Our university team enters a Mars rover competition each year. We need a remotely driven rover with an arm and gripper that crosses rocky, sandy ground, picks up tools and samples, and works switches on a panel. The operator sees the site only through its cameras, so these must look over both the ground and the gripper. It runs outdoors in dust and sun, but not in rain. The rules ask for a stop button on the rover.

We build one rover a year in a student workshop for one-off metal and plastic pieces. There is no money for moulds, and our printers take no elastomers. Student labour is free; parts and materials should stay near €12,000.

| Need | Target or limit |
|---|---|
| Size, arm folded (length × width × height) | 1,200 × 850 × 1,200 mm at most |
| Mass, ready to drive | 50 kg at most |
| Payload at full reach | 3 kg |
| Reach to the fingertips, from the first lifting joint | 800 mm at least |
| Touch the ground ahead of the front wheels | 200 mm ahead at least |
| Gripper opening | 110 mm at least |
| Speed on level ground | 0.7 m/s at least |
| Slopes | climb 20°; use the loaded arm on 15°; stand without power on 30° |
| One wheel on a 200 mm rock | every wheel still carries load |
| Clear height under the body | 180 mm at least |
| Main camera above ground | 750 mm at least |
| Run time at 250 W average | 1.5 h |
| Stop button | one push cuts motor power; the arm and its load stay up; release restarts nothing |

---

**What the ground and the load ask**

I size the drive for 50 kg plus 3 kg, or 520 N.

- Climbing 20°: 520 × sin 20° = 178 N, or 4.8 N m at each of four 214 mm wheels.
- Standing on 30°: 260 N.
- Turning on the spot by skidding, at friction 0.6: 0.6 × 520 × 0.35 = 109 N m, or 9.4 N m a wheel. This sets the peak torque.
- Arm stretched level: the payload alone asks 3 × 9.81 × 0.83 = 24 N m of the shoulder. With the arm's estimated weight it is about 49 N m, with 20 at the elbow and 11 at the wrist.

**Keeping four wheels down**

1. *Two rockers, not a rigid frame or six wheels.* A rigid frame lifts a wheel on the first rock. Six wheels add two motors and tyres, 5.9 kg before any legs, and their cost. Two rockers on a through axle with 20 mm ends, coupled by a differential bar, need only asin(200/700) = 17° between them for the 200 mm rock. Each can turn at least 16° either way.

2. *Hub motors.* Gearmotors beside the wheels would take width or stick out under the body. A 24 V hub motor gives 6 N m rated and 12 peak, and all but its axle and 2 mm of its hub fits inside the 104 mm wheel. It is wound for 95 rpm at 24 V, because one of 72 would drive only 0.75 × 18 / 22.2 = 0.61 m/s on nearly empty packs, at 18 V. On firm ground the slope is within the rating, with 224 − 178 = 46 N left for rolling drag; sand may take more. Skid turns exceed the rating, so they must be short. Each motor has a 15 N m spring brake. Two alone hold 2 × 15 / 0.107 = 280 N.

3. *Legs as plates with a tube between.* The wheel's middle stands 103.5 mm outside the leg's own middle, so its load twists the leg. Two flat 3 mm plates resist twist poorly. A closed 31.75 mm square tube between them takes it, with spacers so that the bolts don't crush it. Struts of 22 mm square bar carry the axles in slots open below, so a wheel comes off with its plug on.

4. *Bought tyres.* Our printers take no elastomer and four tyres pay for no mould. They are printed to order in TPU, and their cells are the only spring.

**A low nose, so that the fingers reach the ground**

5. *A stepped hull.* With the upper arm at its forward limit, parallel to a deck that slopes 4.5° down to the front, the elbow stands 483 mm above ground, and elbow to fingertip is 522 mm. The tips touch down 270 mm ahead of the front tyres. On the rear deck, 46 mm higher, they would not touch at all. So the arm stands on a low nose and the electrics fill the deeper rear.

6. *Welded 5052 sheet.* Bolted profiles would need many joints and brackets. Laser-cut trusses of 3 mm sheet weld edge to edge. A full front web and a rib stiffen the nose deck on either side of the arm's foot.

**Joints that hold without current**

7. *Base: worm drive.* A third strain wave unit would have less play but cost more, and would need a brake. A single-start worm on a 50-tooth wheel locks itself at a 3.4° lead. Facing down a 15° slope, the deck's own 4.5° adds to it, and the base needs 49 × sin 19.5° = 16.4 N m. The heavier roll drive named below may raise the need to 52 × sin 19.5° = 17.4 N m. A gearmotor of 0.8 N m would give only 0.8 × 50 × 0.36 = 14 N m for long at friction 0.1. One of 1.2 N m gives 21.6, or 18 at friction 0.13, and swings the base at 20°/s instead of 30. Two 6005 bearings, 32 mm between centres, take 49 / 0.032 = 1.5 kN each.

8. *Shoulder and elbow: one module twice.* Worms here would put their play into the arm's height. A NEMA 23 stepper drives a 160:1 strain wave unit, rated 52 N m, with its own crossed roller bearing. At 20°/s the stepper gives 0.7 N m, or 0.7 × 160 × 0.7 = 78 N m at the joint. A 0.6 N m spring brake holds 96 N m there. Sharing the module saves design and spares.

9. *Two tubes for the upper arm.* Two 28.6 × 1.6 mm aluminium tubes share the 49 N m. At their cross-bolt holes the nominal stress is 24,500 N mm / 642 mm³ = 38 MPa. They sit in sintered nylon blocks, which a lobed 7075 hub turns by its shape.

10. *Wrist.* A self-locking worm gearmotor, 12 N m rated, pitches it. A 4 N m bus servo rolls it. Two 6807 bearings carry the gripper, so the servo sees little but torque.

11. *Sliding fingers.* Pivoting jaws change angle as they close. Two milled fingers run on one 12 mm rail, driven by racks on either side of a pinion, so their pads stay parallel. The motor gives 2 / 0.0135 / 2 = 74 N a finger. At friction 0.5 the payload needs 29 N.

**Seeing, powering and stopping**

12. *A two-post gantry.* A single mast would sway sideways. Two posts 300 mm apart and a crossbar form a portal at the rear. Its boom carries a depth camera and a pan and tilt camera over the deck; another camera sits on the gripper.

13. *Supply.* Two 22.2 V, 10 Ah packs hold 444 Wh. Each has a 30 A fuse and an ideal diode. The wheels' faster winding raises their peak from 18 A a side to 24, so each side has a 25 A fuse and 4 mm² leads. Both sides and 4 A for the converter make 52 A, within the 60 A of the main breaker. The packs' two 30 A fuses bear it only if the packs share it almost evenly, which the diodes don't ensure; the split must be measured. The arm can add 10 A, so the controller rests it on its brakes while the wheels draw more than 40. The stop button opens a two-pole contactor and drops the wheel brakes' coils. The arm's feed also passes the second pole, so rolling wheels can't keep the arm's brakes open. Only the reset button closes it again. The logic stays on, so the joints keep their counts.

14. *Leads outside, with slack.* Wheel leads leave through the hollow axles, follow the legs and loop under the pivot to floor sockets. One 7 mm line links the arm's boards. Five leads cross the roll axis in a free 250 mm loop; half a turn takes up 200.

**Making one of each**

- Hull, covers and flat plates: laser-cut sheet, with the floor and covers folded. The front frame and the rails are tapped after welding.
- Leg boxes, arm tubes, posts, crossbar and boom: 6061 tube, sawn and drilled.
- Struts, fingers, sliders and metal bearing housings: 6061, milled or turned. Spindle and hubs under high torque: 7075.
- Rocker axle: stainless 303, turned. Worm: C45, hardened and polished. Pivot bush: bronze. Pinion: brass.
- Cages, caps, strut brackets, post sockets and bands: printed PETG.
- Joint housings, link blocks, rims and forearm: sintered PA12. Bearing seats are bored afterwards, because the sintered surface isn't true enough.
- Lids: acrylic. Slide pads: acetal. Finger pads: EPDM. Motor and fuse boards: FR4.
- Bought: motors, reducers, brakes, worm wheel, tyres, bearings, rail, rod ends, packs, controllers and cameras.

**Assembly and service**

1. Weld the hull; fit the axle and its bosses.
2. Build up the arm's base on the nose.
3. Fit the electrics with their leads, then the top deck with its two hanging boards. Plug these in through the floor hatch, which later gives access to the fuses.
4. Slide on the rockers, lift in the wheels, then fit the differential and links.
5. Fit battery cages, packs, lid and gantry.
6. Add shoulder, tubes, elbow, forearm, wrist and gripper in turn.
7. Lay the outside leads; test the stop circuit and brakes with the wheels raised, then home the arm.

**Check against the brief**

| Target | Verdict |
|---|---|
| Size | met: about 1,000 × 727 × 1,040 mm |
| Mass | not shown yet: budget 40 kg; my estimate from the parts is nearer 44; to be weighed |
| Payload | not shown: 49 of 52 N m at the shoulder before the heavier roll drive, 11 of 12 at the wrist, both on estimated weights; weigh the parts, redo the sums, and lighten the gripper if they fail; to be tested |
| Reach | met: 882 mm |
| Ground ahead | met: 270 mm |
| Opening | met: 124 mm |
| Speed | met: 0.98 m/s at the nominal 22.2 V, and 0.61 × 95 / 72 = 0.8 on nearly empty packs, at 18 V; to be tested |
| Slopes | standing met on torque, climb too on firm ground, but in sand the drag and the motors' heating must be worked out; tyre grip to be tested; loaded arm on 15° not shown: facing downhill, the base needs up to 17.4 N m against 18 continuous, before the neck seal's drag; measure the friction of worm and seal, or fit a stronger base motor |
| 200 mm rock | met by geometry |
| Clear height | met: about 215 mm under the lead loops, 273 under the nose |
| Camera | height met: 863 mm; sight of ground and gripper past the arm not shown, to be checked in the model |
| Dust and sun | dust missed: the hull's trusses and the shoulder and elbow boards are open and need covers; heat in the sun, with the covers on, must still be worked out |
| Run time | met: 444 / 250 = 1.8 h |
| Stop | wheels and arm lose power and need a reset: met by the circuit; missed at the camera's small servos, which stay on, unless the team accepts that; arm stays up: met at shoulder, elbow, wrist pitch and grip, missed at the roll joint, which has no brake |
| Cost | not costed: the parts must be priced against €12,000 before release; the worm base, shared joint module, prints without moulds and bought tyres serve it |

Weak spots:

- Worm play lets the stretched fingertips move about 7 mm sideways. If the panel's switches don't allow that, the worm pair needs less backlash.
- The roll servo bears its rated torque for minutes only and has no brake, so an off-centre load may turn after a stop. A self-locking worm gearmotor of 4 N m continuous must replace it, with a motor board and home switch of its own, as the forearm's board is full. It has to clear the forearm, and the extra weight to fit the 3 N m left at the shoulder and the 1 N m at the wrist.
- On 30° the arm must be folded, or the rover comes near tipping. With the loaded arm stretched sideways down an 18° slope, 460 × 0.31 × cos 18° = 136 N m keep the rover standing. Against them work 460 × 0.35 × sin 18° = 50 N m, with its centre of mass estimated at 350 mm above ground, and the arm's 49. So above 18° of tilt the controller refuses to unfold the arm, and with the arm out it lets the wheels only roll back to flatter ground.
- Past about 130° of base turn, a folded arm can meet the camera, so the controller must stop the base at 120° either way; the model's hard stops stand at 140°.
- Lead loops at the axles hang to about 90 mm above ground, where rocks can snag them. They need guards on the struts.
- The gripper's rail and racks are open to dust and need a bellows.

Still open, and not in the model that follows:

- Holding up its release: the roll drive, the covers and guards, the controller's limits, and the sums and measurements asked for above.
- For the team to answer: may the camera's small servos stay live after a stop? Do the panel's switches allow 7 mm of play?

design.py (build123d, millimetres) builds the pieces and their assembly, and ends with product, the parts list, where each made piece names the folder of its shop programs. Its other words: bodies: what moves as one, the first standing still; joins: how the copies of a body hold; joints: a tree, each at 0 in the pose drawn; stops: copies that meet at the end of a range; loops: pins that close a linkage; couples: gears, screws, belts and cables; rolls: how it runs on the floor; cables: drawn only; order: each copy with the way it comes from, and how far; show: about six seconds of the product at work; along: threaded on before the wire is fixed; yearly: how many are made in a year; spec: the ratings, loads, sizes and flows of such a product; drives: what moves each axis; tools: tool points with their payload. Part 1 of 5:

FILE: design.py
"""Student Mars rover: four hub-motor wheels on two rockers, a five-axis arm with a gripper, and a camera gantry.

x runs across (the rover's left is +x), y to the rear, z up.
"""
import math
import re
from collections import defaultdict, namedtuple
from contextlib import contextmanager
from types import SimpleNamespace as Size

from build123d import *


X, Y, Z, ORIGIN = Vector(1, 0, 0), Vector(0, 1, 0), Vector(0, 0, 1), Vector(0, 0, 0)
ADD, CUT, KEEP = Mode.ADD, Mode.SUBTRACT, Mode.INTERSECT
BOTH = (1, -1)
SIDES = {1: "left", -1: "right"}


def sin(degrees):
    return math.sin(math.radians(degrees))


def cos(degrees):
    return math.cos(math.radians(degrees))


def tan(degrees):
    return math.tan(math.radians(degrees))


def ring(pcd, count, first=0):
    """Points on a bolt circle."""
    return [(pcd / 2 * cos(first + 360 * k / count), pcd / 2 * sin(first + 360 * k / count)) for k in range(count)]


def corners(a, b, centre=(0, 0)):
    """The four points at plus and minus a and b."""
    return [(centre[0] + i * a, centre[1] + j * b) for i in BOTH for j in BOTH]


def about(half, centre=0):
    return centre - half, centre + half


def level(points, z):
    return [(x, y, z) for x, y in points]


def across(points, x):
    return [(x, y, z) for y, z in points]


def upright(points, y):
    return [(x, y, z) for x, z in points]


# ---------------------------------------------------------------- Standard sizes
PITCH = {2.5: 0.45, 3: 0.5, 4: 0.7, 5: 0.8, 6: 1, 8: 1.25, 10: 1.5, 14: 1.5, 16: 1, 22: 1}
CLEAR = {2.5: 2.9, 3: 3.4, 4: 4.5, 5: 5.5, 6: 6.6, 8: 9}  # ISO 273
COUNTERBORE = {2.5: 5.5, 3: 6.5, 4: 8, 5: 10, 6: 11.5}
CAP_HEAD = {2.5: (4.5, 2.5), 3: (5.5, 3), 4: (7, 4), 5: (8.5, 5), 6: (10, 6), 8: (13, 8), 10: (16, 10)}  # ISO 4762
BUTTON_HEAD = {3: (5.7, 1.65), 4: (7.6, 2.2), 5: (9.5, 2.75), 6: (10.5, 3.3)}  # ISO 7380
NUT = {4: (7, 5), 5: (8, 6.2), 6: (10, 7), 14: (21, 17)}  # across flats, height
PLAIN_NUT, THIN_NUT = {6: (10, 5.2)}, {6: (10, 3)}  # ISO 4032, ISO 4035
WASHER = {8: (8.4, 24, 2), 10: (10.5, 30, 2.5), 14: (15, 28, 2.5)}  # ISO 7093; M14: ISO 7089
INSERT = {3: 5, 4: 8}  # heat-set inserts: length; the hole is d + 1
CLINCH = Size(thread=6, shank=8.7, sunk=0.9, d=11, high=4)
Bearing = namedtuple("Bearing", "number bore d wide race")
B6000, B6002, B6802 = Bearing(6000, 10, 26, 8, 15.1), Bearing(6002, 15, 32, 9, 20.4), Bearing(6802, 15, 24, 5, 17.9)
B6004, B6005, B6807 = Bearing(6004, 20, 42, 12, 27), Bearing(6005, 25, 47, 12, 32), Bearing(6807, 35, 47, 7, 39)
SHEET, THIN_SHEET, PLATE = 3.04, 1.9, 12.7
PLAY = 0.3  # on the diameter, where a print slides over another piece
SEAT = 0.1  # on the diameter, where a spacer or a bought unit's inner part is free
BOND = 0.03  # on the diameter of a seat bored in a print; round a bearing, retaining compound takes it up
FIT = 0.02  # off a shaft that slides into its hole, and off a seat that a bearing is pressed into
LEAD_IN = 0.5
HOME = Size(d=4, long=20, magnet=4, magnet_high=2, pocket=4.5, gap=1.3)  # a Hall switch trips 3.5 mm before its magnet's middle

# ---------------------------------------------------------------- Axes
PIVOT_HEIGHT, NOSE_DOWN = 332, 4.5
TRACK, FRONT_AXLE, REAR_AXLE = 623, -330, 370
ARM = Size(base_y=-135, shoulder=173, upper=360, fore=172, wrist=112, offset=4, lean=29)

# ---------------------------------------------------------------- Chassis, from the rocker axle
HULL = Size(half=178, front=-200, nose_half=98, step_foot=-74, step_top=-42, rear=272, bottom=-43, nose_top=14, top=60,
            rise_at=100, rise=35, shelf=5, radius=4.5)
HULL.cheek = HULL.front + HULL.half - HULL.nose_half  # where the 45 degree nose meets the side
HULL.inner = HULL.half - SHEET
HULL.shelf_at = HULL.rise_at + (HULL.shelf - HULL.bottom) / tan(HULL.rise)
HULL.nose_high = HULL.nose_top - HULL.bottom
HULL.nose_long = (HULL.half - HULL.nose_half - SHEET) * math.sqrt(2)
HULL.step_long = math.hypot(HULL.step_top - HULL.step_foot, HULL.top - HULL.nose_top)
FLOOR_TOP, SHELF_TOP, NOSE_TOP, DECK_TOP = (z + SHEET for z in (HULL.bottom, HULL.shelf, HULL.nose_top, HULL.top))
TRUSS = Size(web=8, corner=2.5, step_bays=6)
SIDE_WINDOWS = [
    [(-116, 10), (-116, -39), (-72, -39)], [(-116, 10), (-72, -39), (-72, 10)], [(-72, 10), (-72, -39), (-34, -39), (-34, -8)],
    [(-72, 10), (-34, -8), (-34, 54), (-41, 54)], [(-34, 54), (-20, 32), (20, 32), (34, 54)], [(34, 54), (34, -39), (98, -39)],
    [(34, 54), (98, -39), (98, 54)], [(98, 54), (98, -39), (167, 9)], [(98, 54), (167, 9), (216, 54)],
    [(167, 9), (266, 9), (216, 54)], [(216, 54), (266, 9), (266, 54)]]
RAIL = Size(side=9.525, start=-30, end=258, screws=(-14, 44, 144, 244))
RAIL.x, RAIL.y = HULL.inner - RAIL.side / 2, HULL.rear - SHEET - RAIL.side / 2
RAIL.rear_screws = (-RAIL.x, -38, 38, RAIL.x)
HATCH = Size(half=85, y=(14, 87), lap=10.5, corner=4, screws=corners(90.5, 36, (0, 50)))  # a plain cover, under the fuses and plugs
FASCIA = Size(margin=3, screws=corners(88, 18), nut_room=11, corner=3)
LEDGE = Size(wide=56, high=26, out=12, wall=3, z=-4, screws=[(-19, -10), (19, -10)])
NOSE_HOLE = 40  # in deck and floor, for the screw under the arm's spindle
NOSE_RIB = 30  # deep, across the nose under the rear of the arm's tower
NOSE_ROW = Size(d=3, y=-191, xs=(38, 60, 82))  # small holes along the nose deck's front edge
DECK = Size(corner=4)
GROMMET = Size(hole=18, bore=14, d=22, lip=1.5, barb=19)
GANTRY_LEADS = (119, 32)  # where cables pass the rear plate
ARM_LEAD, COMPUTER_LEADS = (62, -30), 80  # where cables pass the deck
CONDUIT = Size(neck=16, neck_high=22, d=22, root=18, bore=13, pitch=5, ribs=7)
PANEL_SOCKET = Size(hole=16.3, neck=16, deep=14, flange=21, flange_high=8, nut_high=4, wheels={"front": 150, "rear": 120}, wheel_y=-24,
                    charging=(-35, 34))

# ---------------------------------------------------------------- Electrics in the chassis
Unit = namedtuple("Unit", "wide long high ear")  # a bought box with a screw ear at each end
CONTROLLER, CONTACTOR, CONVERTER = Unit(66, 60, 22, 10), Unit(48, 48, 44, 12), Unit(40, 62, 26, 10)
AUTOPILOT, COMPUTER = Unit(39, 54, 17, 14), Unit(84, 100, 66, 14)
EAR_THICK = 3
FLOOR_UNITS = {"Wheel controller": [(128, 54, 0), (-128, 54, 180)]}  # x, y, turn
SHELF_UNITS = {"Contactor": [(86, 208, 0)], "Autopilot": [(140, 212, 0)], "Converter": [(-134, 215, 0)]}
UNITS = {"Wheel controller": CONTROLLER, "Contactor": CONTACTOR, "Autopilot": AUTOPILOT, "Converter": CONVERTER, "Computer": COMPUTER}
COMPUTER_Y = 160
BOARD = Size(thick=1.6, hole=3.2, corner=3, spacer=6, hanger=20, y=60.5)  # in the chassis they hang from the deck, facing the hatch
MOTOR_BOARD = Size(wide=57, long=57, holes=corners(24, 14), at=(48, BOARD.y),
                   sockets={"bus in": (10, -22), "bus out": (10, 22), "motors": (-9, 23), "brake": (-13, -23), "encoders": (-24, 0)})
FUSE_BOARD = Size(wide=84, long=66, holes=corners(37, 28), at=(-50, BOARD.y),
                  sockets={"supply": (0, 25), "arm loop": (-22.5, 25), "right wheels": (22, -14), "left wheels": (0, -14), "arm": (-22, -14),
                           "data": (-33, 10), "logic": (-22, -27)})
PANEL_SWITCH = Size(hole=22.3, neck=22, z=34, body=30, deep=40, bezel=30, bezel_high=8, mushroom=40,
                    xs={"Stop button": 0, "Reset button": 40, "Main breaker": -70})

# ---------------------------------------------------------------- Equipment box
CAGE = Size(x=106, y=177, wide=120, long=172, high=90, wall=3, post=12, corner=3, sill=9, lintel=9, screws=corners(52, 55),
            front_windows=[(-46, 6), (30, 47)], side_window=(-42, 22), side_sill=20, ribs=(-40, 25), lead=(0, 71.5), eyelet=(18, 16))
CAGE.lid_screws = corners((CAGE.wide - CAGE.post) / 2, (CAGE.long - CAGE.post) / 2)
BATTERY = Size(wide=94, long=140, high=84, corner=5, foam=4, poles_x=10, strap=(20, 96), webbing=1.2)
BATTERY.y = -CAGE.long / 2 + CAGE.wall + PLAY + BATTERY.long / 2
BATTERY.rear = BATTERY.y + BATTERY.long / 2
GUARD = Size(x=(-47, -19), thick=20, z=(14, 80), screws=[(-33, 26), (-33, 68)], fuse=(19, 6, 5),
             inlets={"plus": 70, "minus": 60}, outlets={"plus": 38, "minus": 28})  # a fuse and an ideal diode behind each pack
GUARD.back = CAGE.long / 2 - CAGE.wall
LID = Size(thick=3, notch=46, corner=3)

# ---------------------------------------------------------------- Rockers and differential
WHEEL = Size(d=214, wide=104, crown=3, lug_high=4, lugs=32, lug_wide=10, flank=20, zigzag=8, bore=148, band=2, cell_wall=2)
RIM = Size(wall=3, web_at=52, web=5, web_bore=92.5, pcd=112, screws=6, ribs=12, rib=2.4, rib_lip=5, rib_root=18)
HUB_MOTOR = Size(d=128, start=6, dome=92, dome_high=12, core=108, core_long=30, axle=16, collar=22, collar_long=6, thread=14, flats=10, tail=-85,
                 stub=12, stub_end=98, lead=6, brake=80, brake_long=16, cover_pcd=108, cover_screws=6)
LEG_BOX = Size(side=31.75, wall=2.1, corner=0.5, spacer=10, pair=8)  # a square tube between the plates takes the wheel's twist
FRONT_BOX = Size(z=-6, span=(-117, 122), pairs=(-105,))  # along and under each cover
REAR_BOX = Size(z=-18, span=(-169, 149), pairs=(-157, 137))
LEG = Size(x=208, gap=LEG_BOX.side, hub_r=40, corner=8, bolts=(126, 160), bolt_hole=6.4, rake=15, link=(150, 0))
LEG.inner, LEG.outer = LEG.x - LEG.gap / 2, LEG.x + LEG.gap / 2
LEG.drop = WHEEL.d / 2 - PIVOT_HEIGHT
STRUT = Size(side=22.225, below=16, above=171)
DROPOUT = Size(wide=10.1, top=8, corner=3.3, mouth=1, keeper=-10.5)  # open below, so that a wheel comes off with its plug on
BRACKET = Size(profile=[(-16, 86), (16, 86), (22, 110), (22, 128), (16, 150), (16, 174), (-16, 174)], corner=3, sleeve=14, sleeve_hole=14.4)
ROCKER_HUB = Size(d=76, long=44, spigot=52, bore=36, pcd=64)
HUB_CAP = Size(d=80, high=18, wall=3, room=54, edge=2, seat=5)
AXLE_BOSS = Size(d=66, flange=4, spigot=34, spigot_long=10, nose=26, pcd=50)
AXLE_BOSS.reach = LEG.x - ROCKER_HUB.long / 2 - HULL.half
AXLE = Size(d=22.225, shoulder=HULL.half - AXLE_BOSS.spigot_long, end=LEG.x + ROCKER_HUB.long / 2 - LEAD_IN, thread=20)
COVER = Size(outer=333, inner=238, notch=249, radius=4, flange=29, bolt_drop=17, corner=4)
FRONT_COVER = Size(fold_at=(-155, -46), slope=16, fold=4, upper=200, lower=158, flange=(15, 113), bolts=(35, 95))
REAR_COVER = Size(middle=(208, -26), slope=-13, long=280, flange=(-100, 100), bolts=(-80, 80))
SLIDE = Size(thick=4, x=(157, HULL.half), half=50, corner=3, relief=9, screws=[(162, -44), (162, 44)])  # under each end of the bar
BAR = Size(y=15, half=200.5, wide=60, end=22, boss=22, corner=3, lift=SLIDE.thick + SEAT, swing=8, windows=[(36, 96), (106, 160)], rim=9)
BAR.z = DECK_TOP + BAR.lift + PLATE / 2
PIVOT = Size(d=12, bush=16, collar=26, shoulder=30, thread=10, thread_long=16, head=18, head_high=9,
             bore=12.03, proud=1, end_play=0.5)  # shoulder screw ISO 7379; the bush's bore closes as it is pressed in
BEAM = Size(side=STRUT.side, half=164, screws=(-150, -25, 25, 150))
BUFFER = Size(d=16, post=12, high=18, x=140)  # a rubber sleeve on a bolted steel post
ROD_END = Size(eye=20, wide=6.75, ball=12.7, ball_wide=9, reach=30, shank=11, thread=12)  # ISO 12240-4, M6

# ---------------------------------------------------------------- Gantry
TUBE = Size(side=25.4, wall=1.6, corner=0.5)
POST = Size(x=150, y=322, foot=-6, top=672, bolts=(20, 44), collar=424, radio=551, head_bolt=598)
SLEEVE = Size(side=33, corner=3, floor=4, socket_top=100, head=(584, 652))
CROSSBAR = Size(z=632, socket=62, bolts=(32, 50))
TIE = Size(wide=4.8, thick=1.2, head=(8, 5), tail=7, at=(-56, -8, 34))
BOOM = Size(z=600, end=-260, socket=-90, step=-56, bolts=(-38, -72), plate_bolts=(-107, -127))
CAMERA_PLATE = Size(half=38, front=-230, back=-97, tab=-86, tab_y=(-190, -160), corner=4, screw=22.5)
SADDLE = Size(span=(-248, -158), half=28, foot=3, screw=-240)
DEPTH_CAMERA = Size(wide=90, side=25, y=-217, lens=11, lenses=(-30, -8, 20, 33))
BALL = Size(d=70, y=-173, base=60, base_high=27, neck=20, eye=30, eye_d=67, lens=14, pan=45)
POST_CAP = Size(side=38, high=20, roof=3, antenna=20, antenna_high=9, bolt=-9)
COLLAR = Size(side=35, high=24, corner=6)
RADIO = Size(wide=46, high=32, thick=16, x=8)

# ---------------------------------------------------------------- Arm base, from the nose deck
TOWER = Size(flange=112, flange_high=6, d=70, high=44, bore=41, foot_pcd=86, top_pcd=59, skirt_pcd=102, dowel=(6, 14))
PEDESTAL = Size(foot=120, skirt=7, waist=(104, 18), top=92, high=38, seat=11)
WORM = Size(module=1.5, teeth=50, pitch_d=25, z=72, thread=36, shaft=18, start=-93, near=-70, far=38, backlash=0.15, set_screw=-84)
WORM.helix = math.degrees(math.asin(WORM.module / WORM.pitch_d))
WORM.lead = math.pi * WORM.module / cos(WORM.helix)
WORM.wheel_d = WORM.teeth * WORM.lead / math.pi
WORM.y = (WORM.wheel_d + WORM.pitch_d) / 2
WORM_WHEEL = Size(wide=14, pcd=43, backlash=0.15, crown=4)  # throated, by a hob so much larger in radius than the worm, and greased
WORM_CASE = Size(d=91, top=91, floor=7, floor_bore=42, room=81, tube=38, tube_bore=30, web=5, end=51, flange=46, flange_thick=10, screws=17, corner=8)
BASE_STOP = Size(travel=140, thick=4.76, hub=56, reach=39.5, half_angle=10, inner=30, magnet=35.5, switch_tip=32)
GEARMOTOR = Size(d=36, face=-96, gearbox=46, can=104, long=116, pilot=22, pilot_high=2, shaft=8, flat=3.5, shaft_long=20, pcd=28, clamp_end=-123, wall=4)
SPINDLE = Size(waist=31, head=56, top=116, screws_at=103, thread=20, dowel=(8, 24), dowel_pcd=40)
SPINDLE.head_at = WORM.z + WORM_WHEEL.wide / 2
NECK = Size(d=80, foot=83, top=125, web=150, seat=35)
NECK_SEAL = Size(bore=76, cord=3, wide=4, z=87)  # a greased O-ring in the worm housing's mouth

# ---------------------------------------------------------------- Shoulder and elbow, along their axes
RING = Size(d=102, start=-26, web=-6, end=13, edge=2, sleeve=8, switch_x=-23, boss=9, boss_top=58)
REDUCER = Size(flange=93, flange_long=12, body=72, body_end=-33, pilot=60, pilot_deep=3, pcd=82, face=-36, output=56, output_long=10,
               output_pcd=32, centre=14, cup=51, wave=(-18, -10), wave_floor=3, hub=20, hub_end=-1, ratio=160)  # size 20 strain wave unit
ADAPTER = Size(d=94, face=21, floor=16, bore=51, channel=4.763)
SHAFT_SEAL = Size(d=52, wide=7, case=1.5, lip=0.2)  # DIN 3760, 20 x 52 x 7
STEPPER = Size(side=57, long=56, bell=5, corner=4, holes=47.14, pilot=38.1, pilot_high=1.6, shaft=8, flat=3.5, rotor=38, rotor_long=36, magnet=6, magnet_high=3,
               stack=(10, 44), seam=0.5, side_screw=(16, 27))  # NEMA 23
BRAKE = Size(d=50, start=2, pcd=44.5, disc=34, disc_thick=3, disc_at=6, hub=16, lug=4.4)
OUTPUT_HUB = Size(thick=8, lobes=8, lobe=15, pcd=56, fillet=4, pilot_long=2.5)
BLOCK = Size(hub=88, start=-19, hub_end=-47, end=-125, half=36, below=42, above=58, bevel=14, facet=5, crease=-90, access=44, socket=-30, bolts=(42, 10),
             magnet_angles=(81, 264), facet_top=-70, facet_foot=4, port=3.5, head_seat=6, nut_seat=8, plate_screws=corners(26, 20, (0, 8)))
LINK_TUBE = Size(d=28.575, wall=1.6, x=(-104, -66))
SIDE_PLATE = Size(shoulder=52, elbow=44, half=40)
TUBE_COLLAR = Size(high=24, edge=2)  # on the outer tube, where it leaves the shoulder's block
TIE_POST = Size(d=8, long=12)
BAND = Size(d=38, high=13, pad=14, seam=1, at=(105, 165, 237), eye=(15, 17), eye_d=7.4, eye_wall=2.8, eye_mouth=6, eye_turn=20)
PANEL = Size(x=-43, thick=2, screws=(125, 255), corner=3,
             outline=[(-42, 100), (-18, 100), (8, 82), (42, 82), (42, 232), (14, 240), (14, 276), (-42, 280)])

# ---------------------------------------------------------------- Forearm, wrist and gripper; forward is -y
FOREARM = Size(half=30, wall=4, rear=-52, rear_half=37, nose=34, edge=7, lug=(20, 32), lug_half=22, lug_end=-84, pad=-48.5, pad_end=-57,
               bolts=[(-64, 26), (-64, -26), (-77, 26), (-77, -26), (-128, 25), (-128, -25)], post=11, lead=(-110, 10), switch=20.5)
PITCH_MOTOR = Size(wide=34, high=40, front=17, back=41, can=31, can_z=3, can_long=69, hexagon=8, shaft=30, pilot=20, pilot_high=3,
                   screws=corners(12, 14, (24, 0)))
DRIVER_BOX = Size(x=(-22, 66), y=(-42, 28), top=-56, bottom=-109, wall=3, corner=6, post=9, pad=(-22, 12), screws=[(-13, -14), (-13, 14)],
                  board=(27, -7), notch=(10, 46), lead_z=-101)
WRIST_HUB = Size(start=20.5, neck=17.5, flange=36, flange_thick=3, pcd=28)
YOKE = Size(inner=31, outer=39, cheek=24, bridge=37, shoulder=48, waist=66, half=25, below=22, above=48, front=91, nose_at=78,
            bore=42, corner=4, cap_screw=(21, 76), relief=7.5)
ROLL_CUP = Size(side=54, across=72, flange=5, screw=21.5, spigot=51, spigot_long=2, d=53, lip=43, lip_long=2)
SERVO = Size(wide=33.5, below=13.75, above=44.75, back=42, front=86, horn=26, horn_high=2.5, pcd=22, screws=[(-64, 2), (-64, 34)])
WRIST_CAP = Size(thick=4, top=72, back=40, front=72, half=22, bevel=4, antenna_at=50, lead=80, lead_hole=11)
LEAD_EYE = Size(bore=10, d=15, on_wrist=(34, -80), on_gripper=(40, 7.5))  # the ends of the leads' loop over the roll axis
ANTENNA = Size(d=7, tip=5, long=86, lean=15, sunk=10)
ROLL_HUB = Size(flange=54, flange_thick=6, shoulder=38.5, bore=28, floor=4, centre=8, pcd=44, angle=25)
ROLL_HUB.start = SERVO.front + SERVO.horn_high
ROLL_HUB.screws = corners(ROLL_HUB.pcd / 2 * cos(ROLL_HUB.angle), ROLL_HUB.pcd / 2 * sin(ROLL_HUB.angle))
PALM = Size(half=112, deep=54, bottom=-18, floor=-13, top=14, back=10.4, front=47, window=24, cover=3, lip=51.6, corner=3,
            cover_screws=(-100, -53, 53, 100), seat=5.7, slots=(38, 92), slot_y=-46, slot_wide=5)
GUIDE = Size(y=-31, wide=12, high=8, long=212, screws=(-100, -50, 0, 50, 100), block=(45.4, 27, 10), holes=corners(10, 10))  # MGN12H
JAW = Size(open=85, travel=62, plate=5, pad=5.5, pad_half=11, seat=3, back=-14.5, neck=46, fillet=7.5, corner=2, block=(55, 78), side=10, half=12, screws=(61, 72))
RACK = Size(thick=6.35, back=6.5, end=-96, tab=6, screws=(0, 17))
PINION = Size(module=1.5, teeth=18, backlash=0.2, foot=6, wide=7.5, hub=15, top=22.5, pin=(2, 14), pin_at=19.5)
PINION.r = PINION.module * PINION.teeth / 2
GRIP_MOTOR = Size(box=(-15, 31), wide=32, z=23, high=22, can=24, can_long=41, shaft=6, screws=corners(16.5, 9, (7.5, 0)), boss=9)
FINGER = Size(outline=[(10, 55), (22, 55), (22, 88), (-7, 160), (-7, 238), (-20, 238), (-20, 138), (10, 82)], corner=3, knee=10, tip=10, root=22, grip_at=185,
              hole=7, hole_pitch=10, rows=[((12.5, 92), (-13.5, 151), 6), ((-13.5, 156), (-13.5, 238), 7)])  # holes: from, toward, how many
PAD = Size(thick=3, long=88, wide=22, corner=4, hole=3, pitch=(7.5, 6.5), holes=(11, 3))
A_FRAME = Size(thick=11, foot=(36, 59), foot_high=5, leg=13, apex=67, case=28, case_deep=22, case_at=(0, -12, 81), tilt=10, slot=4, slot_long=30)
EYE = Size(side=22, deep=18, lens=25, lens_long=38, barrel=16)


# ================================================================ Features
def facing(origin, z, x=None):
    """A place whose z points the given way."""
    return Location(Plane(origin=origin, z_dir=z, x_dir=x) if x is not None else Plane(origin=origin, z_dir=z))


def outline(points, radius=0):
    """A sketch through the points, its corners rounded."""
    area = sum(a[0] * b[1] - b[0] * a[1] for a, b in zip(points, points[1:] + points[:1]))
    face = Face(Wire.make_polygon(points if area > 0 else points[::-1]))
    return face.fillet_2d(radius, face.vertices()) if radius else face


def rectangle(us, vs, radius=0):
    (u0, u1), (v0, v1) = us, vs
    return outline([(u0, v0), (u1, v0), (u1, v1), (u0, v1)], radius)


def window(nodes, web=TRUSS.web):
    """The opening between the members of a truss, whose centre lines run through the nodes."""
    core = outline(nodes).outer_wire().offset_2d(-web / 2 - TRUSS.corner, kind=Kind.INTERSECTION)
    return Face(core.offset_2d(TRUSS.corner, kind=Kind.ARC))


def prism(sketch, axis, span, mode=ADD):
    """A sketch extruded along X (drawn in y, z), Y (in x, z) or Z (in x, y) between two coordinates."""
    plane = Plane.YZ if axis == X else Plane.XZ if axis == Y else Plane.XY
    extrude(Pos(axis * min(span)) * (plane * sketch), amount=abs(span[1] - span[0]), dir=axis, mode=mode)


def block(xs, ys, zs, mode=ADD, radius=0):
    prism(rectangle(xs, ys, radius), Z, zs, mode)


def rods(d, starts, along, length, mode=ADD):
    with Locations(*[facing(start, along) for start in starts]):
        Cylinder(d / 2, length, align=(Align.CENTER, Align.CENTER, Align.MIN), mode=mode)


def bores(d, starts, along, length):
    rods(d, starts, along, length, CUT)


def barrel(d, axis, span, mode=ADD, centre=ORIGIN):
    """A cylinder about an axis through the centre, between two coordinates."""
    rods(d, [Vector(centre) + axis * min(span)], axis, abs(span[1] - span[0]), mode)


def circles(d, points, mode=CUT):
    with Locations(*points):
        Circle(d / 2, mode=mode)


def sector(radii, angles):
    """A piece of a ring between two angles from +x."""
    (inner, outer), (first, last) = radii, angles
    turns = (first, (first + last) / 2, last)
    low, high = ([Vector(r * cos(a), r * sin(a)) for a in turns] for r in (inner, outer))
    return Face(Wire([Edge.make_line(low[0], high[0]), Edge.make_three_point_arc(*high), Edge.make_line(high[2], low[2]), Edge.make_three_point_arc(*low[::-1])]))


def hexagon(flats, centre=(0, 0), turn=0):
    return outline([(centre[0] + x, centre[1] + y) for x, y in ring(flats / cos(30), 6, turn)])


def revolved(profile, mode=ADD):
    """A profile of (diameter, z) turned about z."""
    revolve(Plane.XZ * outline([(d / 2, z) for d, z in profile]), Axis.Z, mode=mode)


def stepped(steps, inside=False):
    """The (diameter, z) outline of a shaft or bore from steps (diameter, from, to), with a lead-in on each standing edge."""
    way, points = (-1 if inside else 1), []
    for k, (d, start, end) in enumerate(steps):
        for z, into, other in ((start, 1, k - 1), (end, -1, k + 1)):
            stands = not 0 <= other < len(steps) or way * (d - steps[other][0]) > 3 * LEAD_IN
            edge = [(d - way * 2 * LEAD_IN, z), (d, z + into * LEAD_IN)][::into]
            points += edge if stands and end - start > 2 * LEAD_IN else [(d, z)]
    return points


Turning = namedtuple("Turning", "outside bore", defaults=[()])


def bore_outline(shape):
    bore, start, end = stepped(shape.bore, inside=True), shape.outside[0][1], shape.outside[-1][2]
    if bore and bore[-1][1] < end:  # a blind bore from the first end
        return [*bore[:-2], (bore[-2][0], bore[-1][1]), (0, bore[-1][1]), (0, end)]
    return bore or [(0, start), (0, end)]


def turned(shape):
    revolved(stepped(shape.outside) + bore_outline(shape)[::-1])


Drilling = namedtuple("Drilling", "at along d depth tap thread", defaults=[0, 0])


def plain(d, points, along, depth):
    return [Drilling(Vector(at), along, d, depth) for at in points]


def tapped(size, points, along, thread, through=False):
    """Tapped holes; a blind one is drilled three pitches deeper."""
    core = round(size - PITCH[size] + 0.001, 1 if size > 3 else 2)
    return [Drilling(Vector(at), along, core, thread if through else thread + 3 * PITCH[size], size, thread) for at in points]


def drill(holes):
    cutters = [Solid.make_cylinder(d / 2, depth, Plane(hole.at, z_dir=hole.along))
               for hole in holes for d, depth in ((hole.d, hole.depth), (hole.tap, hole.thread)) if d]
    add(cutters, mode=CUT)


def insert_holes(size, points, along):
    bores(size + 1, points, along, INSERT[size] + 1.5)


def magnet_pockets(points, along):
    bores(HOME.pocket, points, along, HOME.magnet_high)


def switch_hole(place):
    """The reamed seat of a Hall switch."""
    bores(HOME.d + BOND, [place.position], Plane(place).z_dir, HOME.long)


def screw_holes(size, seats, along, length, head_room=0):
    """Clearance holes from the heads' seats, with counterbores behind them."""
    bores(CLEAR[size], seats, along, length)
    if head_room:
        bores(COUNTERBORE[size], seats, -along, head_room)


Bend = namedtuple("Bend", "start end angle radius")  # what lies left of start to end is folded
NEUTRAL = 0.43


def allowance(angle, radius, thickness):
    return math.radians(abs(angle)) * (radius + NEUTRAL * thickness)


def fold(part, bend, thickness):
    """Folds a flange of the sheet being built."""
    line = Vector(bend.end) - Vector(bend.start)
    place = facing(bend.start, Z, line)
    half = allowance(bend.angle, bend.radius, thickness) / 2
    zone = Solid.make_box(line.length, 2 * half, thickness, Plane((0, -half, 0)))
    hinge = Axis((0, -half, thickness + bend.radius if bend.angle > 0 else -bend.radius), X if bend.angle > 0 else -X)
    halves = (place.inverse() * part.part).cut(zone).solids()
    flange, fixed = sorted(halves, key=lambda solid: not solid.is_inside((line.length / 2, half + 0.1, thickness / 2)))
    knee = Solid.revolve(zone.faces().sort_by(Axis.Y)[0], abs(bend.angle), hinge)
    add(place * fixed.fuse(knee, flange.translate((0, -2 * half, 0)).rotate(hinge, abs(bend.angle))), mode=Mode.REPLACE)


def gear_sketch(module, teeth, backlash, helix=0):
    """Involute teeth of 20 degrees, the first on +x."""
    pitch = module * teeth / 2 / cos(helix)
    base, root, tip = pitch * math.cos(math.atan(tan(20) / cos(helix))), pitch - 1.25 * module, pitch + module

    def unwound(r):
        angle = math.acos(min(base / r, 1))
        return math.tan(angle) - angle

    def point(r, side, k):
        angle = 2 * math.pi * k / teeth + side * (math.pi / 2 / teeth - backlash / 2 / pitch + unwound(pitch) - unwound(r))
        return Vector(r * math.cos(angle), r * math.sin(angle))

    low = max(base, root)
    radii = [low + (tip - low) * k / 4 for k in range(5)]
    edges = []
    for k in range(teeth):
        edges += [Edge.make_spline([point(r, side, k) for r in radii]) for side in BOTH]
        edges += [Edge.make_line(point(root, side, k), point(low, side, k)) for side in BOTH if low > root]
        edges.append(Edge.make_three_point_arc(point(tip, -1, k), point(tip, 0, k), point(tip, 1, k)))
        edges.append(Edge.make_three_point_arc(point(root, 1, k), point(root, 0, k + 0.5), point(root, -1, k + 1)))
    return Face(Wire(edges))


def plate(flat, thickness, holes=(), bends=()):
    """A piece of sheet: its blank, drilled and folded."""
    with BuildPart() as part:
        extrude(flat, amount=thickness, dir=Z)
        if holes:
            drill(holes)
        for bend in reversed(bends):
            fold(part, bend, thickness)
    return part.part


def square_tube(axis, span, holes, tube=TUBE):
    with BuildPart() as part:
        prism(rectangle(about(tube.side / 2), about(tube.side / 2), tube.corner), axis, span)
        prism(rectangle(about(tube.side / 2 - tube.wall), about(tube.side / 2 - tube.wall)), axis, span, CUT)
        drill(holes)
    return part.part


def lathe_piece(shape, holes=()):
    with BuildPart() as part:
        turned(shape)
        if holes:
            drill(holes)
    return part.part


# ================================================================ Chassis: a welded truss of 3 mm sheet
def ear_points(unit, x, y, turn):
    reach = (unit.long + unit.ear) / 2
    return [(x - way * reach * sin(turn), y + way * reach * cos(turn)) for way in BOTH]


def board_points(board):
    return [(board.at[0] + x, board.at[1] + y) for x, y in board.holes]


def unit_points(units):
    return [point for name, spots in units.items() for spot in spots for point in ear_points(UNITS[name], *spot)]


RISE_ALLOWANCE = allowance(HULL.rise, HULL.radius, SHEET)
RISE_SETBACKS = [(HULL.radius + SHEET) * tan(HULL.rise / 2), HULL.radius * tan(HULL.rise / 2)]
RISE_LINE = HULL.rise_at - RISE_SETBACKS[0] + RISE_ALLOWANCE / 2
SHELF_LINE = RISE_LINE + RISE_ALLOWANCE + (HULL.shelf - HULL.bottom) / sin(HULL.rise) - sum(RISE_SETBACKS)
SHELF_STRETCH = SHELF_LINE + RISE_ALLOWANCE / 2 - HULL.shelf_at - RISE_SETBACKS[1]  # how much further back the shelf lies in the blank
FLOOR_BENDS = [Bend((-HULL.inner, y), (HULL.inner, y), angle, HULL.radius) for y, angle in ((RISE_LINE, HULL.rise), (SHELF_LINE, -HULL.rise))]
FLOOR_HOLES = tapped(3, level(unit_points(FLOOR_UNITS) + HATCH.screws, FLOOR_TOP) + level(unit_points(SHELF_UNITS), SHELF_TOP), -Z, SHEET, True)
FLOOR_HOLES = [hole._replace(at=hole.at - Z * HULL.bottom) for hole in FLOOR_HOLES]
WHEEL_SOCKETS = [(side * x, PANEL_SOCKET.wheel_y) for x in PANEL_SOCKET.wheels.values() for side in BOTH]


def symmetric(half):
    return half + [(-x, y) for x, y in reversed(half)]


def floor_blank():
    mitre = SHEET * tan(22.5)
    with BuildSketch() as sketch:
        add(outline(symmetric([(HULL.nose_half - mitre, HULL.front + SHEET), (HULL.inner, HULL.cheek + mitre),
                               (HULL.inner, HULL.rear - SHEET + SHELF_STRETCH)])))
        add(rectangle(about(HATCH.half), HATCH.y, HATCH.corner), mode=CUT)
        circles(NOSE_HOLE, [(0, ARM.base_y)])
        circles(PANEL_SOCKET.hole, WHEEL_SOCKETS)
    return sketch.sketch


def make_floor():
    with BuildPart() as part:
        add(plate(floor_blank(), SHEET, bends=FLOOR_BENDS))
        drill(FLOOR_HOLES)
    return part.part


def hatch_blank():
    with BuildSketch() as sketch:
        add(rectangle(about(HATCH.half + HATCH.lap), (HATCH.y[0] - HATCH.lap, HATCH.y[1] + HATCH.lap), HATCH.corner))
        circles(CLEAR[3], HATCH.screws)
    return sketch.sketch


def make_hatch():
    return plate(hatch_blank(), SHEET)


def side_truss_blank():
    with BuildSketch() as sketch:
        add(outline([(HULL.cheek, HULL.bottom), (HULL.rise_at, HULL.bottom), (HULL.shelf_at, HULL.shelf), (HULL.rear, HULL.shelf),
                     (HULL.rear, HULL.top), (HULL.step_top, HULL.top), (HULL.step_foot, HULL.nose_top), (HULL.cheek, HULL.nose_top)]))
        add([window(nodes) for nodes in SIDE_WINDOWS], mode=CUT)
        Circle((AXLE_BOSS.spigot + PLAY) / 2, mode=CUT)
        circles(CLEAR[5], ring(AXLE_BOSS.pcd, 4, 45))
    return sketch.sketch


def make_side_truss():
    return plate(side_truss_blank(), SHEET)


def nose_truss_blank():
    a, b = (HULL.nose_long - TRUSS.web) / 2, (HULL.nose_high - TRUSS.web) / 2
    with BuildSketch() as sketch:
        Rectangle(HULL.nose_long, HULL.nose_high)
        add([window([(-a, -b), (way * a, -way * b), (a, b)]) for way in BOTH], mode=CUT)
    return sketch.sketch


def make_nose_truss():
    return plate(nose_truss_blank(), SHEET)


def step_truss_blank():
    a, b = HULL.inner - TRUSS.web / 2, (HULL.step_long - TRUSS.web) / 2
    nodes = [(-a + 2 * a * k / TRUSS.step_bays, b if k % 2 else -b) for k in range(TRUSS.step_bays + 1)]
    nodes = [(-a, b), *nodes, (a, b)]
    with BuildSketch() as sketch:
        Rectangle(2 * HULL.inner, HULL.step_long)
        add([window(nodes[k:k + 3]) for k in range(len(nodes) - 2)], mode=CUT)
    return sketch.sketch


def make_step_truss():
    return plate(step_truss_blank(), SHEET)


ARM_FOOT = [(x, y + ARM.base_y) for x, y in ring(TOWER.foot_pcd, 6)]


def nose_deck_blank():
    with BuildSketch() as sketch:
        add(outline(symmetric([(HULL.nose_half, HULL.front), (HULL.half, HULL.cheek), (HULL.half, HULL.step_foot)])))
        circles(NOSE_HOLE, [(0, ARM.base_y)])
        circles(CLINCH.shank, ARM_FOOT)
        circles(NOSE_ROW.d, [(side * x, NOSE_ROW.y) for side in BOTH for x in NOSE_ROW.xs])
    return sketch.sketch


def make_nose_deck():
    return plate(nose_deck_blank(), SHEET)


def nose_rib_blank():
    with BuildSketch() as sketch:
        add(rectangle(about(HULL.inner), (HULL.nose_top - NOSE_RIB, HULL.nose_top)))
    return sketch.sketch


def make_nose_rib():
    return plate(nose_rib_blank(), SHEET)


FRONT_FRAME_HOLES = tapped(3, level(FASCIA.screws, SHEET), -Z, SHEET, True)


def front_frame_blank():  # a full web, for the arm's tower bears on its top edge
    with BuildSketch() as sketch:
        Rectangle(2 * HULL.nose_half, HULL.nose_high)
        circles(FASCIA.nut_room, LEDGE.screws)
    return sketch.sketch


def make_front_frame():
    return plate(front_frame_blank(), SHEET, FRONT_FRAME_HOLES)


def front_plate_blank():
    with BuildSketch() as sketch:
        RectangleRounded(2 * (HULL.nose_half - FASCIA.margin), HULL.nose_high - 2 * FASCIA.margin, FASCIA.corner)
        circles(CLEAR[3], FASCIA.screws)
        circles(CLEAR[4], LEDGE.screws)
    return sketch.sketch


def make_front_plate():
    return plate(front_plate_blank(), THIN_SHEET)


def make_front_ledge():
    top = LEDGE.z + LEDGE.high / 2
    with BuildPart() as part:
        block(about(LEDGE.wide / 2), about(LEDGE.high / 2, LEDGE.z), (0, LEDGE.wall), radius=FASCIA.corner)
        prism(rectangle(about(LEDGE.wide / 2), (0, LEDGE.out)), Y, (top - LEDGE.wall, top))
        screw_holes(4, level(LEDGE.screws, LEDGE.wall), -Z, LEDGE.wall)
    return part.part


REAR_GROMMETS = [(side * GANTRY_LEADS[0], GANTRY_LEADS[1]) for side in BOTH]
POST_FEET = [(side * POST.x, z) for side in BOTH for z in POST.bolts]


def rear_plate_blank():  # with the stop and reset buttons, the breaker and the charging socket
    with BuildSketch() as sketch:
        add(rectangle(about(HULL.inner), (HULL.shelf, HULL.top)))
        circles(PANEL_SWITCH.hole, [(x, PANEL_SWITCH.z) for x in PANEL_SWITCH.xs.values()])
        circles(PANEL_SOCKET.hole, [PANEL_SOCKET.charging])
        circles(CLINCH.shank, POST_FEET)
        circles(GROMMET.hole, REAR_GROMMETS)
    return sketch.sketch


def make_rear_plate():
    return plate(rear_plate_blank(), SHEET)


DECK_RAIL_HOLES = tapped(4, [(0, y, RAIL.side / 2) for y in RAIL.screws], -Z, RAIL.side, True)


def make_deck_rail():
    with BuildPart() as part:
        block(about(RAIL.side / 2), (RAIL.start, RAIL.end), about(RAIL.side / 2))
        drill(DECK_RAIL_HOLES)
    return part.part


REAR_RAIL_HOLES = tapped(4, [(x, 0, RAIL.side / 2) for x in RAIL.rear_screws], -Z, RAIL.side, True)


def make_rear_rail():
    """Ties the rear plate's top edge, where the posts pull, to the deck."""
    with BuildPart() as part:
        block(about(HULL.inner), about(RAIL.side / 2), about(RAIL.side / 2))
        drill(REAR_RAIL_HOLES)
    return part.part


def bar_edge(x):
    """Half the width of the differential bar."""
    return BAR.wide / 2 - (BAR.wide - BAR.end) / 2 * (x - BAR.boss) / (BAR.half - BAR.boss)


BAR_TAPER = math.degrees(math.atan((BAR.wide - BAR.end) / 2 / (BAR.half - BAR.boss)))
BUFFER_AT = Vector(BUFFER.x, bar_edge(BUFFER.x) + BUFFER.d / 2 / cos(BAR_TAPER)).rotate(Axis.Z, BAR.swing) + Y * BAR.y
BUFFERS = [(side * BUFFER_AT.X, BUFFER_AT.Y) for side in BOTH]
DECK_SCREWS = [(side * RAIL.x, y) for side in BOTH for y in RAIL.screws] + [(x, RAIL.y) for x in RAIL.rear_screws]
BEAM_SCREWS = [(x, BAR.y) for x in BEAM.screws]
CAGE_SCREWS = [(side * CAGE.x + x, CAGE.y + y) for side in BOTH for x, y in CAGE.screws]
SLIDE_SCREWS = [(side * x, BAR.y + y) for side in BOTH for x, y in SLIDE.screws]
BOARD_SCREWS = board_points(MOTOR_BOARD) + board_points(FUSE_BOARD)
DECK_GROMMETS = [(0, COMPUTER_LEADS), *((side * CAGE.x, CAGE.y + CAGE.lead[1]) for side in BOTH)]
TOP_DECK_HOLES = tapped(3, level(CAGE_SCREWS + SLIDE_SCREWS + BOARD_SCREWS + ear_points(COMPUTER, 0, COMPUTER_Y, 0), SHEET), -Z, SHEET, True)


def top_deck_blank():
    with BuildSketch() as sketch:
        add(rectangle(about(HULL.half), (HULL.step_top - SHEET, HULL.rear), DECK.corner))
        circles(CLEAR[4], DECK_SCREWS)
        circles(CLEAR[5], BEAM_SCREWS)
        circles(CLINCH.shank, BUFFERS)
        circles(PIVOT.d + LEAD_IN, [(0, BAR.y)])
        circles(GROMMET.hole, [ARM_LEAD, *DECK_GROMMETS])
    return sketch.sketch


def make_top_deck():
    return plate(top_deck_blank(), SHEET, TOP_DECK_HOLES)


# ================================================================ Equipment box
def make_battery_cage():
    a, b, wall = CAGE.wide / 2, CAGE.long / 2, CAGE.wall
    with BuildPart() as part:
        block(about(a), about(b), (0, CAGE.high), radius=CAGE.corner)
        block(about(a - wall), about(b - CAGE.post), (wall, CAGE.high), CUT)
        block(about(a - CAGE.post), about(b - wall), (wall, CAGE.high), CUT)
        rib = BATTERY.rear + PLAY
        block(about(a), (rib, rib + wall), (0, CAGE.side_sill))
        for side in BOTH:
            for y in CAGE.ribs:
                block((side * (BATTERY.wide / 2 + PLAY), side * a), about(wall / 2, y), (0, CAGE.side_sill))
        for span in CAGE.front_windows:
            prism(rectangle(span, (CAGE.sill, CAGE.high - CAGE.lintel)), Y, (-b, wall - b), CUT)
        bores(CLEAR[4], upright([CAGE.eyelet], -b), Y, wall)
        prism(rectangle(CAGE.side_window, (CAGE.side_sill, CAGE.high - 2 * CAGE.lintel)), X, about(a), CUT)
        screw_holes(3, level(CAGE.screws, wall), -Z, wall, CAGE.side_sill)
        bores(GROMMET.d + 2 * PLAY, level([CAGE.lead], 0), Z, wall)
        screw_holes(3, upright(GUARD.screws, b), -Y, wall)
        insert_holes(3, level(CAGE.lid_screws, CAGE.high), -Z)
    return part.part


LID_SCREWS = [(side * CAGE.x + x, y) for side in BOTH for x, y in CAGE.lid_screws]


def box_lid_blank():
    a, notch, b = CAGE.x + CAGE.wide / 2, CAGE.x - CAGE.wide / 2, CAGE.long / 2
    with BuildSketch() as sketch:
        add(outline(symmetric([(notch, LID.notch - b), (notch, -b), (a, -b), (a, b)]), LID.corner))
        circles(CLEAR[3] + LEAD_IN, LID_SCREWS)
    return sketch.sketch


def make_box_lid():
    return plate(box_lid_blank(), LID.thick)


def battery_pad_blank():  # with a window for the pack's strap
    with BuildSketch() as sketch:
        RectangleRounded(BATTERY.wide - 2 * BATTERY.corner, BATTERY.long - 2 * BATTERY.corner, BATTERY.corner)
        RectangleRounded(*(size + BATTERY.corner for size in BATTERY.strap), BATTERY.corner / 2, mode=CUT)
    return sketch.sketch


def make_battery_pad():
    return plate(battery_pad_blank(), BATTERY.foam)


# ================================================================ Rockers and differential
FRONT_STRUT = Pos(0, FRONT_AXLE, LEG.drop) * Rot(-LEG.rake, 0, 0)
REAR_STRUT = Pos(0, REAR_AXLE, LEG.drop) * Rot(0, 0, 180)
FRONT_COVER_AT = Pos(0, *FRONT_COVER.fold_at) * Rot(FRONT_COVER.slope, 0, 0)
REAR_COVER_AT = Pos(0, *REAR_COVER.middle) * Rot(REAR_COVER.slope, 0, 0)


def spot(frame, *point):
    return (frame * Pos(*point)).position


def side_view(frame, y, z):
    point = spot(frame, 0, y, z)
    return point.Y, point.Z


STRUT_BOLTS = [side_view(strut, 0, z) for strut in (FRONT_STRUT, REAR_STRUT) for z in LEG.bolts]
for box, cover, frame in ((FRONT_BOX, FRONT_COVER, FRONT_COVER_AT), (REAR_BOX, REAR_COVER, REAR_COVER_AT)):
    box.at = frame * Pos(0, 0, box.z)
    box.cover_bolts = [(y, SHEET - COVER.bolt_drop - box.z) for y in cover.bolts]
    box.end_bolts = [(y, way * LEG_BOX.pair) for y in box.pairs for way in BOTH]
LEG_BOXES = {"Front leg box": FRONT_BOX, "Rear leg box": REAR_BOX}
COVER_BOLTS = [side_view(box.at, *bolt) for box in LEG_BOXES.values() for bolt in box.cover_bolts]
BOX_BOLTS = [side_view(box.at, *bolt) for box in LEG_BOXES.values() for bolt in box.end_bolts]
LEG_TIP = [(-13, 173), (-13, 116), (22, 116)]  # across and along the strut
LEG_OUTLINE = [(0, 42), (-150, -30), *(side_view(FRONT_STRUT, *point) for point in LEG_TIP), (-238, -94), (-150, -86), (-70, -62),
               (0, -34), (150, -56), *(side_view(REAR_STRUT, *point) for point in reversed(LEG_TIP)), (156, 14)]
HUB_CAP_SCREWS = ring(ROCKER_HUB.pcd, 2, 90)


def rocker_plate_blank():
    with BuildSketch() as sketch:
        add(outline(LEG_OUTLINE, LEG.corner))
        Circle(LEG.hub_r)
        Circle((ROCKER_HUB.spigot + PLAY) / 2, mode=CUT)
        circles(CLEAR[5], ring(ROCKER_HUB.pcd, 4, 45) + COVER_BOLTS + BOX_BOLTS)
        circles(LEG.bolt_hole, STRUT_BOLTS + [LEG.link])
        circles(CLEAR[3], HUB_CAP_SCREWS)
    return sketch.sketch


def make_rocker_plate():
    return plate(rocker_plate_blank(), SHEET)


def leg_box_holes(box):
    """For the spacers, which keep the bolts from crushing the tube."""
    return plain(LEG_BOX.spacer + SEAT, across(box.cover_bolts + box.end_bolts, LEG_BOX.side / 2), -X, LEG_BOX.side)


def make_front_leg_box():
    return square_tube(Y, FRONT_BOX.span, leg_box_holes(FRONT_BOX), LEG_BOX)


def make_rear_leg_box():
    return square_tube(Y, REAR_BOX.span, leg_box_holes(REAR_BOX), LEG_BOX)


def hub_shape():
    end, face, seat = ROCKER_HUB.long / 2, LEG.gap / 2, ROCKER_HUB.long / 2 - B6004.wide
    return Turning([(ROCKER_HUB.spigot, -end, -face), (ROCKER_HUB.d, -face, face), (ROCKER_HUB.spigot, face, end)],
                   [(B6004.d - FIT, -end, -seat), (ROCKER_HUB.bore, -seat, seat), (B6004.d - FIT, seat, end)])


ROCKER_HUB_SHAPE = hub_shape()
ROCKER_HUB_HOLES = [hole for way in BOTH for hole in tapped(5, level(ring(ROCKER_HUB.pcd, 4, 45), way * LEG.gap / 2), -way * Z, 11)]
ROCKER_HUB_HOLES += tapped(3, level(HUB_CAP_SCREWS, LEG.gap / 2), -Z, 6)


def make_rocker_hub():
    return lathe_piece(ROCKER_HUB_SHAPE, ROCKER_HUB_HOLES)


def make_hub_cap():
    with BuildPart() as part:
        barrel(HUB_CAP.d, Z, (0, HUB_CAP.high))
        chamfer(part.edges().sort_by(Axis.Z)[-1], HUB_CAP.edge)
        barrel(HUB_CAP.room, Z, (0, HUB_CAP.high - HUB_CAP.wall), CUT)
        bores(COUNTERBORE[6], level(ring(ROCKER_HUB.pcd, 4, 45), 0), Z, HUB_CAP.seat)
        screw_holes(3, level(HUB_CAP_SCREWS, HUB_CAP.seat), -Z, HUB_CAP.seat, HUB_CAP.high)
    return part.part


AXLE_BOSS_SHAPE = Turning([(AXLE_BOSS.spigot, -AXLE_BOSS.spigot_long, 0), (AXLE_BOSS.d, 0, AXLE_BOSS.flange), (AXLE_BOSS.nose, AXLE_BOSS.flange, AXLE_BOSS.reach)],
                          [(B6004.bore, -AXLE_BOSS.spigot_long, AXLE_BOSS.reach)])
AXLE_BOSS_HOLES = plain(CLEAR[5], level(ring(AXLE_BOSS.pcd, 4, 45), AXLE_BOSS.flange), -Z, AXLE_BOSS.flange)


def make_axle_boss():
    return lathe_piece(AXLE_BOSS_SHAPE, AXLE_BOSS_HOLES)


ROCKER_AXLE_SHAPE = Turning([(B6004.bore - FIT, -AXLE.end, -AXLE.shoulder), (AXLE.d, -AXLE.shoulder, AXLE.shoulder), (B6004.bore - FIT, AXLE.shoulder, AXLE.end)])
ROCKER_AXLE_HOLES = [hole for way in BOTH for hole in tapped(8, [way * AXLE.end * Z], -way * Z, AXLE.thread)]


def make_rocker_axle():
    return lathe_piece(ROCKER_AXLE_SHAPE, ROCKER_AXLE_HOLES)


STRUT_HOLES = plain(LEG.bolt_hole, [(STRUT.side / 2, 0, z) for z in LEG.bolts], -X, STRUT.side)
DROPOUT.prong = (STRUT.side - DROPOUT.wide) / 2
KEEPER_SEAT = Vector(0, STRUT.side / 2, DROPOUT.keeper)  # a screw under the axle closes the dropout and ties its prongs
KEEPER_HOLES = plain(CLEAR[4], [KEEPER_SEAT], -Y, DROPOUT.prong) + tapped(4, [KEEPER_SEAT - Y * STRUT.side], Y, DROPOUT.prong, True)


def make_strut():
    half, gap = STRUT.side / 2, DROPOUT.wide / 2
    with BuildPart() as part:
        block(about(half), about(half), (-STRUT.below, STRUT.above))
        prism(rectangle(about(gap), (-2 * STRUT.below, DROPOUT.top), DROPOUT.corner), X, about(half), CUT)  # for the axle's flats
        chamfer([edge for edge in part.edges().group_by(Axis.Z)[0].filter_by(Axis.X) if abs(edge.center().Y) < half - 1], DROPOUT.mouth)
        drill(STRUT_HOLES + KEEPER_HOLES)
    return part.part

def make_strut_bracket():
    """It only guides the strut: the bolts clamp through steel sleeves in its cheeks."""
    with BuildPart() as part:
        prism(outline(BRACKET.profile, BRACKET.corner), X, about(LEG.gap / 2))
        block(about((STRUT.side + PLAY) / 2), about((STRUT.side + PLAY) / 2), (0, STRUT.above + PLAY), CUT)
        bores(BRACKET.sleeve_hole, [(LEG.gap / 2, 0, z) for z in LEG.bolts], -X, LEG.gap)
    return part.part


COVER_ROOT = LEG.outer + 2 * SHEET + COVER.radius  # where the flange's bend leaves the panel
COVER_ALLOWANCE = allowance(90, COVER.radius, SHEET)
FOLD_HALF = allowance(FRONT_COVER.fold, COVER.radius, SHEET) / 2


def down_the_flange(drop):
    """x in the blank of what lies so far under the cover's top."""
    return COVER_ROOT - COVER_ALLOWANCE - (drop - SHEET - COVER.radius)


def cover_blank(cover, panel, side=1):
    (first, last), edge = cover.flange, down_the_flange(COVER.flange)
    with BuildSketch() as sketch:
        add(outline([(side * x, y) for x, y in [(edge, last), (edge, first), *panel]], COVER.corner / 2))
        circles(CLEAR[5], [(side * down_the_flange(COVER.bolt_drop), y) for y in cover.bolts])
    return sketch.sketch


def cover_bend(cover, side=1):
    ends = [(side * (COVER_ROOT - COVER_ALLOWANCE / 2), y) for y in cover.flange]
    return Bend(*ends[::side], -90, COVER.radius)


def front_cover_blank(side):
    (first, last), top, tip = FRONT_COVER.flange, FRONT_COVER.upper, -FRONT_COVER.lower
    return cover_blank(FRONT_COVER, [(COVER.inner, first), (COVER.inner, tip), (COVER.outer, tip), (COVER.outer, top),
                                     (COVER.notch, top), (COVER.notch, last)], side)


def front_cover_bends(side):
    ends = [(side * x, -FOLD_HALF) for x in (COVER.outer, COVER.inner)]
    return [Bend(*ends[::side], -FRONT_COVER.fold, COVER.radius), cover_bend(FRONT_COVER, side)]


def make_left_front_cover():
    return plate(front_cover_blank(1), SHEET, bends=front_cover_bends(1))


def make_right_front_cover():
    return plate(front_cover_blank(-1), SHEET, bends=front_cover_bends(-1))


def rear_cover_blank():
    (first, last), end = REAR_COVER.flange, REAR_COVER.long / 2
    return cover_blank(REAR_COVER, [(COVER.inner, first), (COVER.inner, -end), (COVER.outer, -end), (COVER.outer, end),
                                    (COVER.inner, end), (COVER.inner, last)])


def make_rear_cover():
    return plate(rear_cover_blank(), SHEET, bends=[cover_bend(REAR_COVER)])


DIFFERENTIAL_BAR_HOLES = [*plain(PIVOT.bush, [Z * PLATE], -Z, PLATE),
                          *(hole for side in BOTH for hole in tapped(6, [(side * BAR.half, 0, PLATE / 2)], -side * X, 15))]


def differential_bar_blank():
    half = [(BAR.boss, -BAR.wide / 2), (BAR.half, -BAR.end / 2), (BAR.half, BAR.end / 2), (BAR.boss, BAR.wide / 2)]
    with BuildSketch() as sketch:
        add(outline(symmetric(half), BAR.corner))
        for side in BOTH:
            for a, b in BAR.windows:
                add(outline([(side * x, way * (bar_edge(x) - BAR.rim)) for x, way in ((a, 1), (b, 1), (b, -1), (a, -1))], BAR.corner), mode=CUT)
    return sketch.sketch


def make_differential_bar():
    return plate(differential_bar_blank(), PLATE, DIFFERENTIAL_BAR_HOLES)


def slide_pad_blank():
    """Takes the links' downward pull into the side truss, so that the pivot isn't tilted."""
    with BuildSketch() as sketch:
        add(rectangle(SLIDE.x, about(SLIDE.half), SLIDE.corner))
        circles(SLIDE.relief, [(RAIL.x, y - BAR.y) for y in RAIL.screws[:2]])
        circles(CLEAR[3], SLIDE.screws)
    return sketch.sketch


def make_slide_pad():
    return plate(slide_pad_blank(), SLIDE.thick)


PIVOT.top = BAR.lift + PLATE + PIVOT.proud  # the screw's head faces the bush, however thick the bar's plate comes
PIVOT_BUSH_SHAPE = Turning([(PIVOT.collar, 0, BAR.lift), (PIVOT.bush + 2 * FIT, BAR.lift, PIVOT.top)], [(PIVOT.bore, 0, PIVOT.top)])
PIVOT.head_at = PIVOT.top + PIVOT.end_play
PIVOT.socket = PIVOT.shoulder - PIVOT.head_at - SHEET


def make_pivot_bush():
    return lathe_piece(PIVOT_BUSH_SHAPE)


PIVOT_BEAM_HOLES = [*tapped(5, [(x, 0, BEAM.side / 2) for x in BEAM.screws], -Z, 12), *tapped(PIVOT.thread, [Z * BEAM.side / 2], -Z, BEAM.side, True)]


def make_pivot_beam():
    """Under the deck: it takes the links' pull on the bar out to the side trusses."""
    with BuildPart() as part:
        block(about(BEAM.half), about(BEAM.side / 2), about(BEAM.side / 2))
        drill(PIVOT_BEAM_HOLES + plain(PIVOT.d, [Z * BEAM.side / 2], -Z, PIVOT.socket))
    return part.part
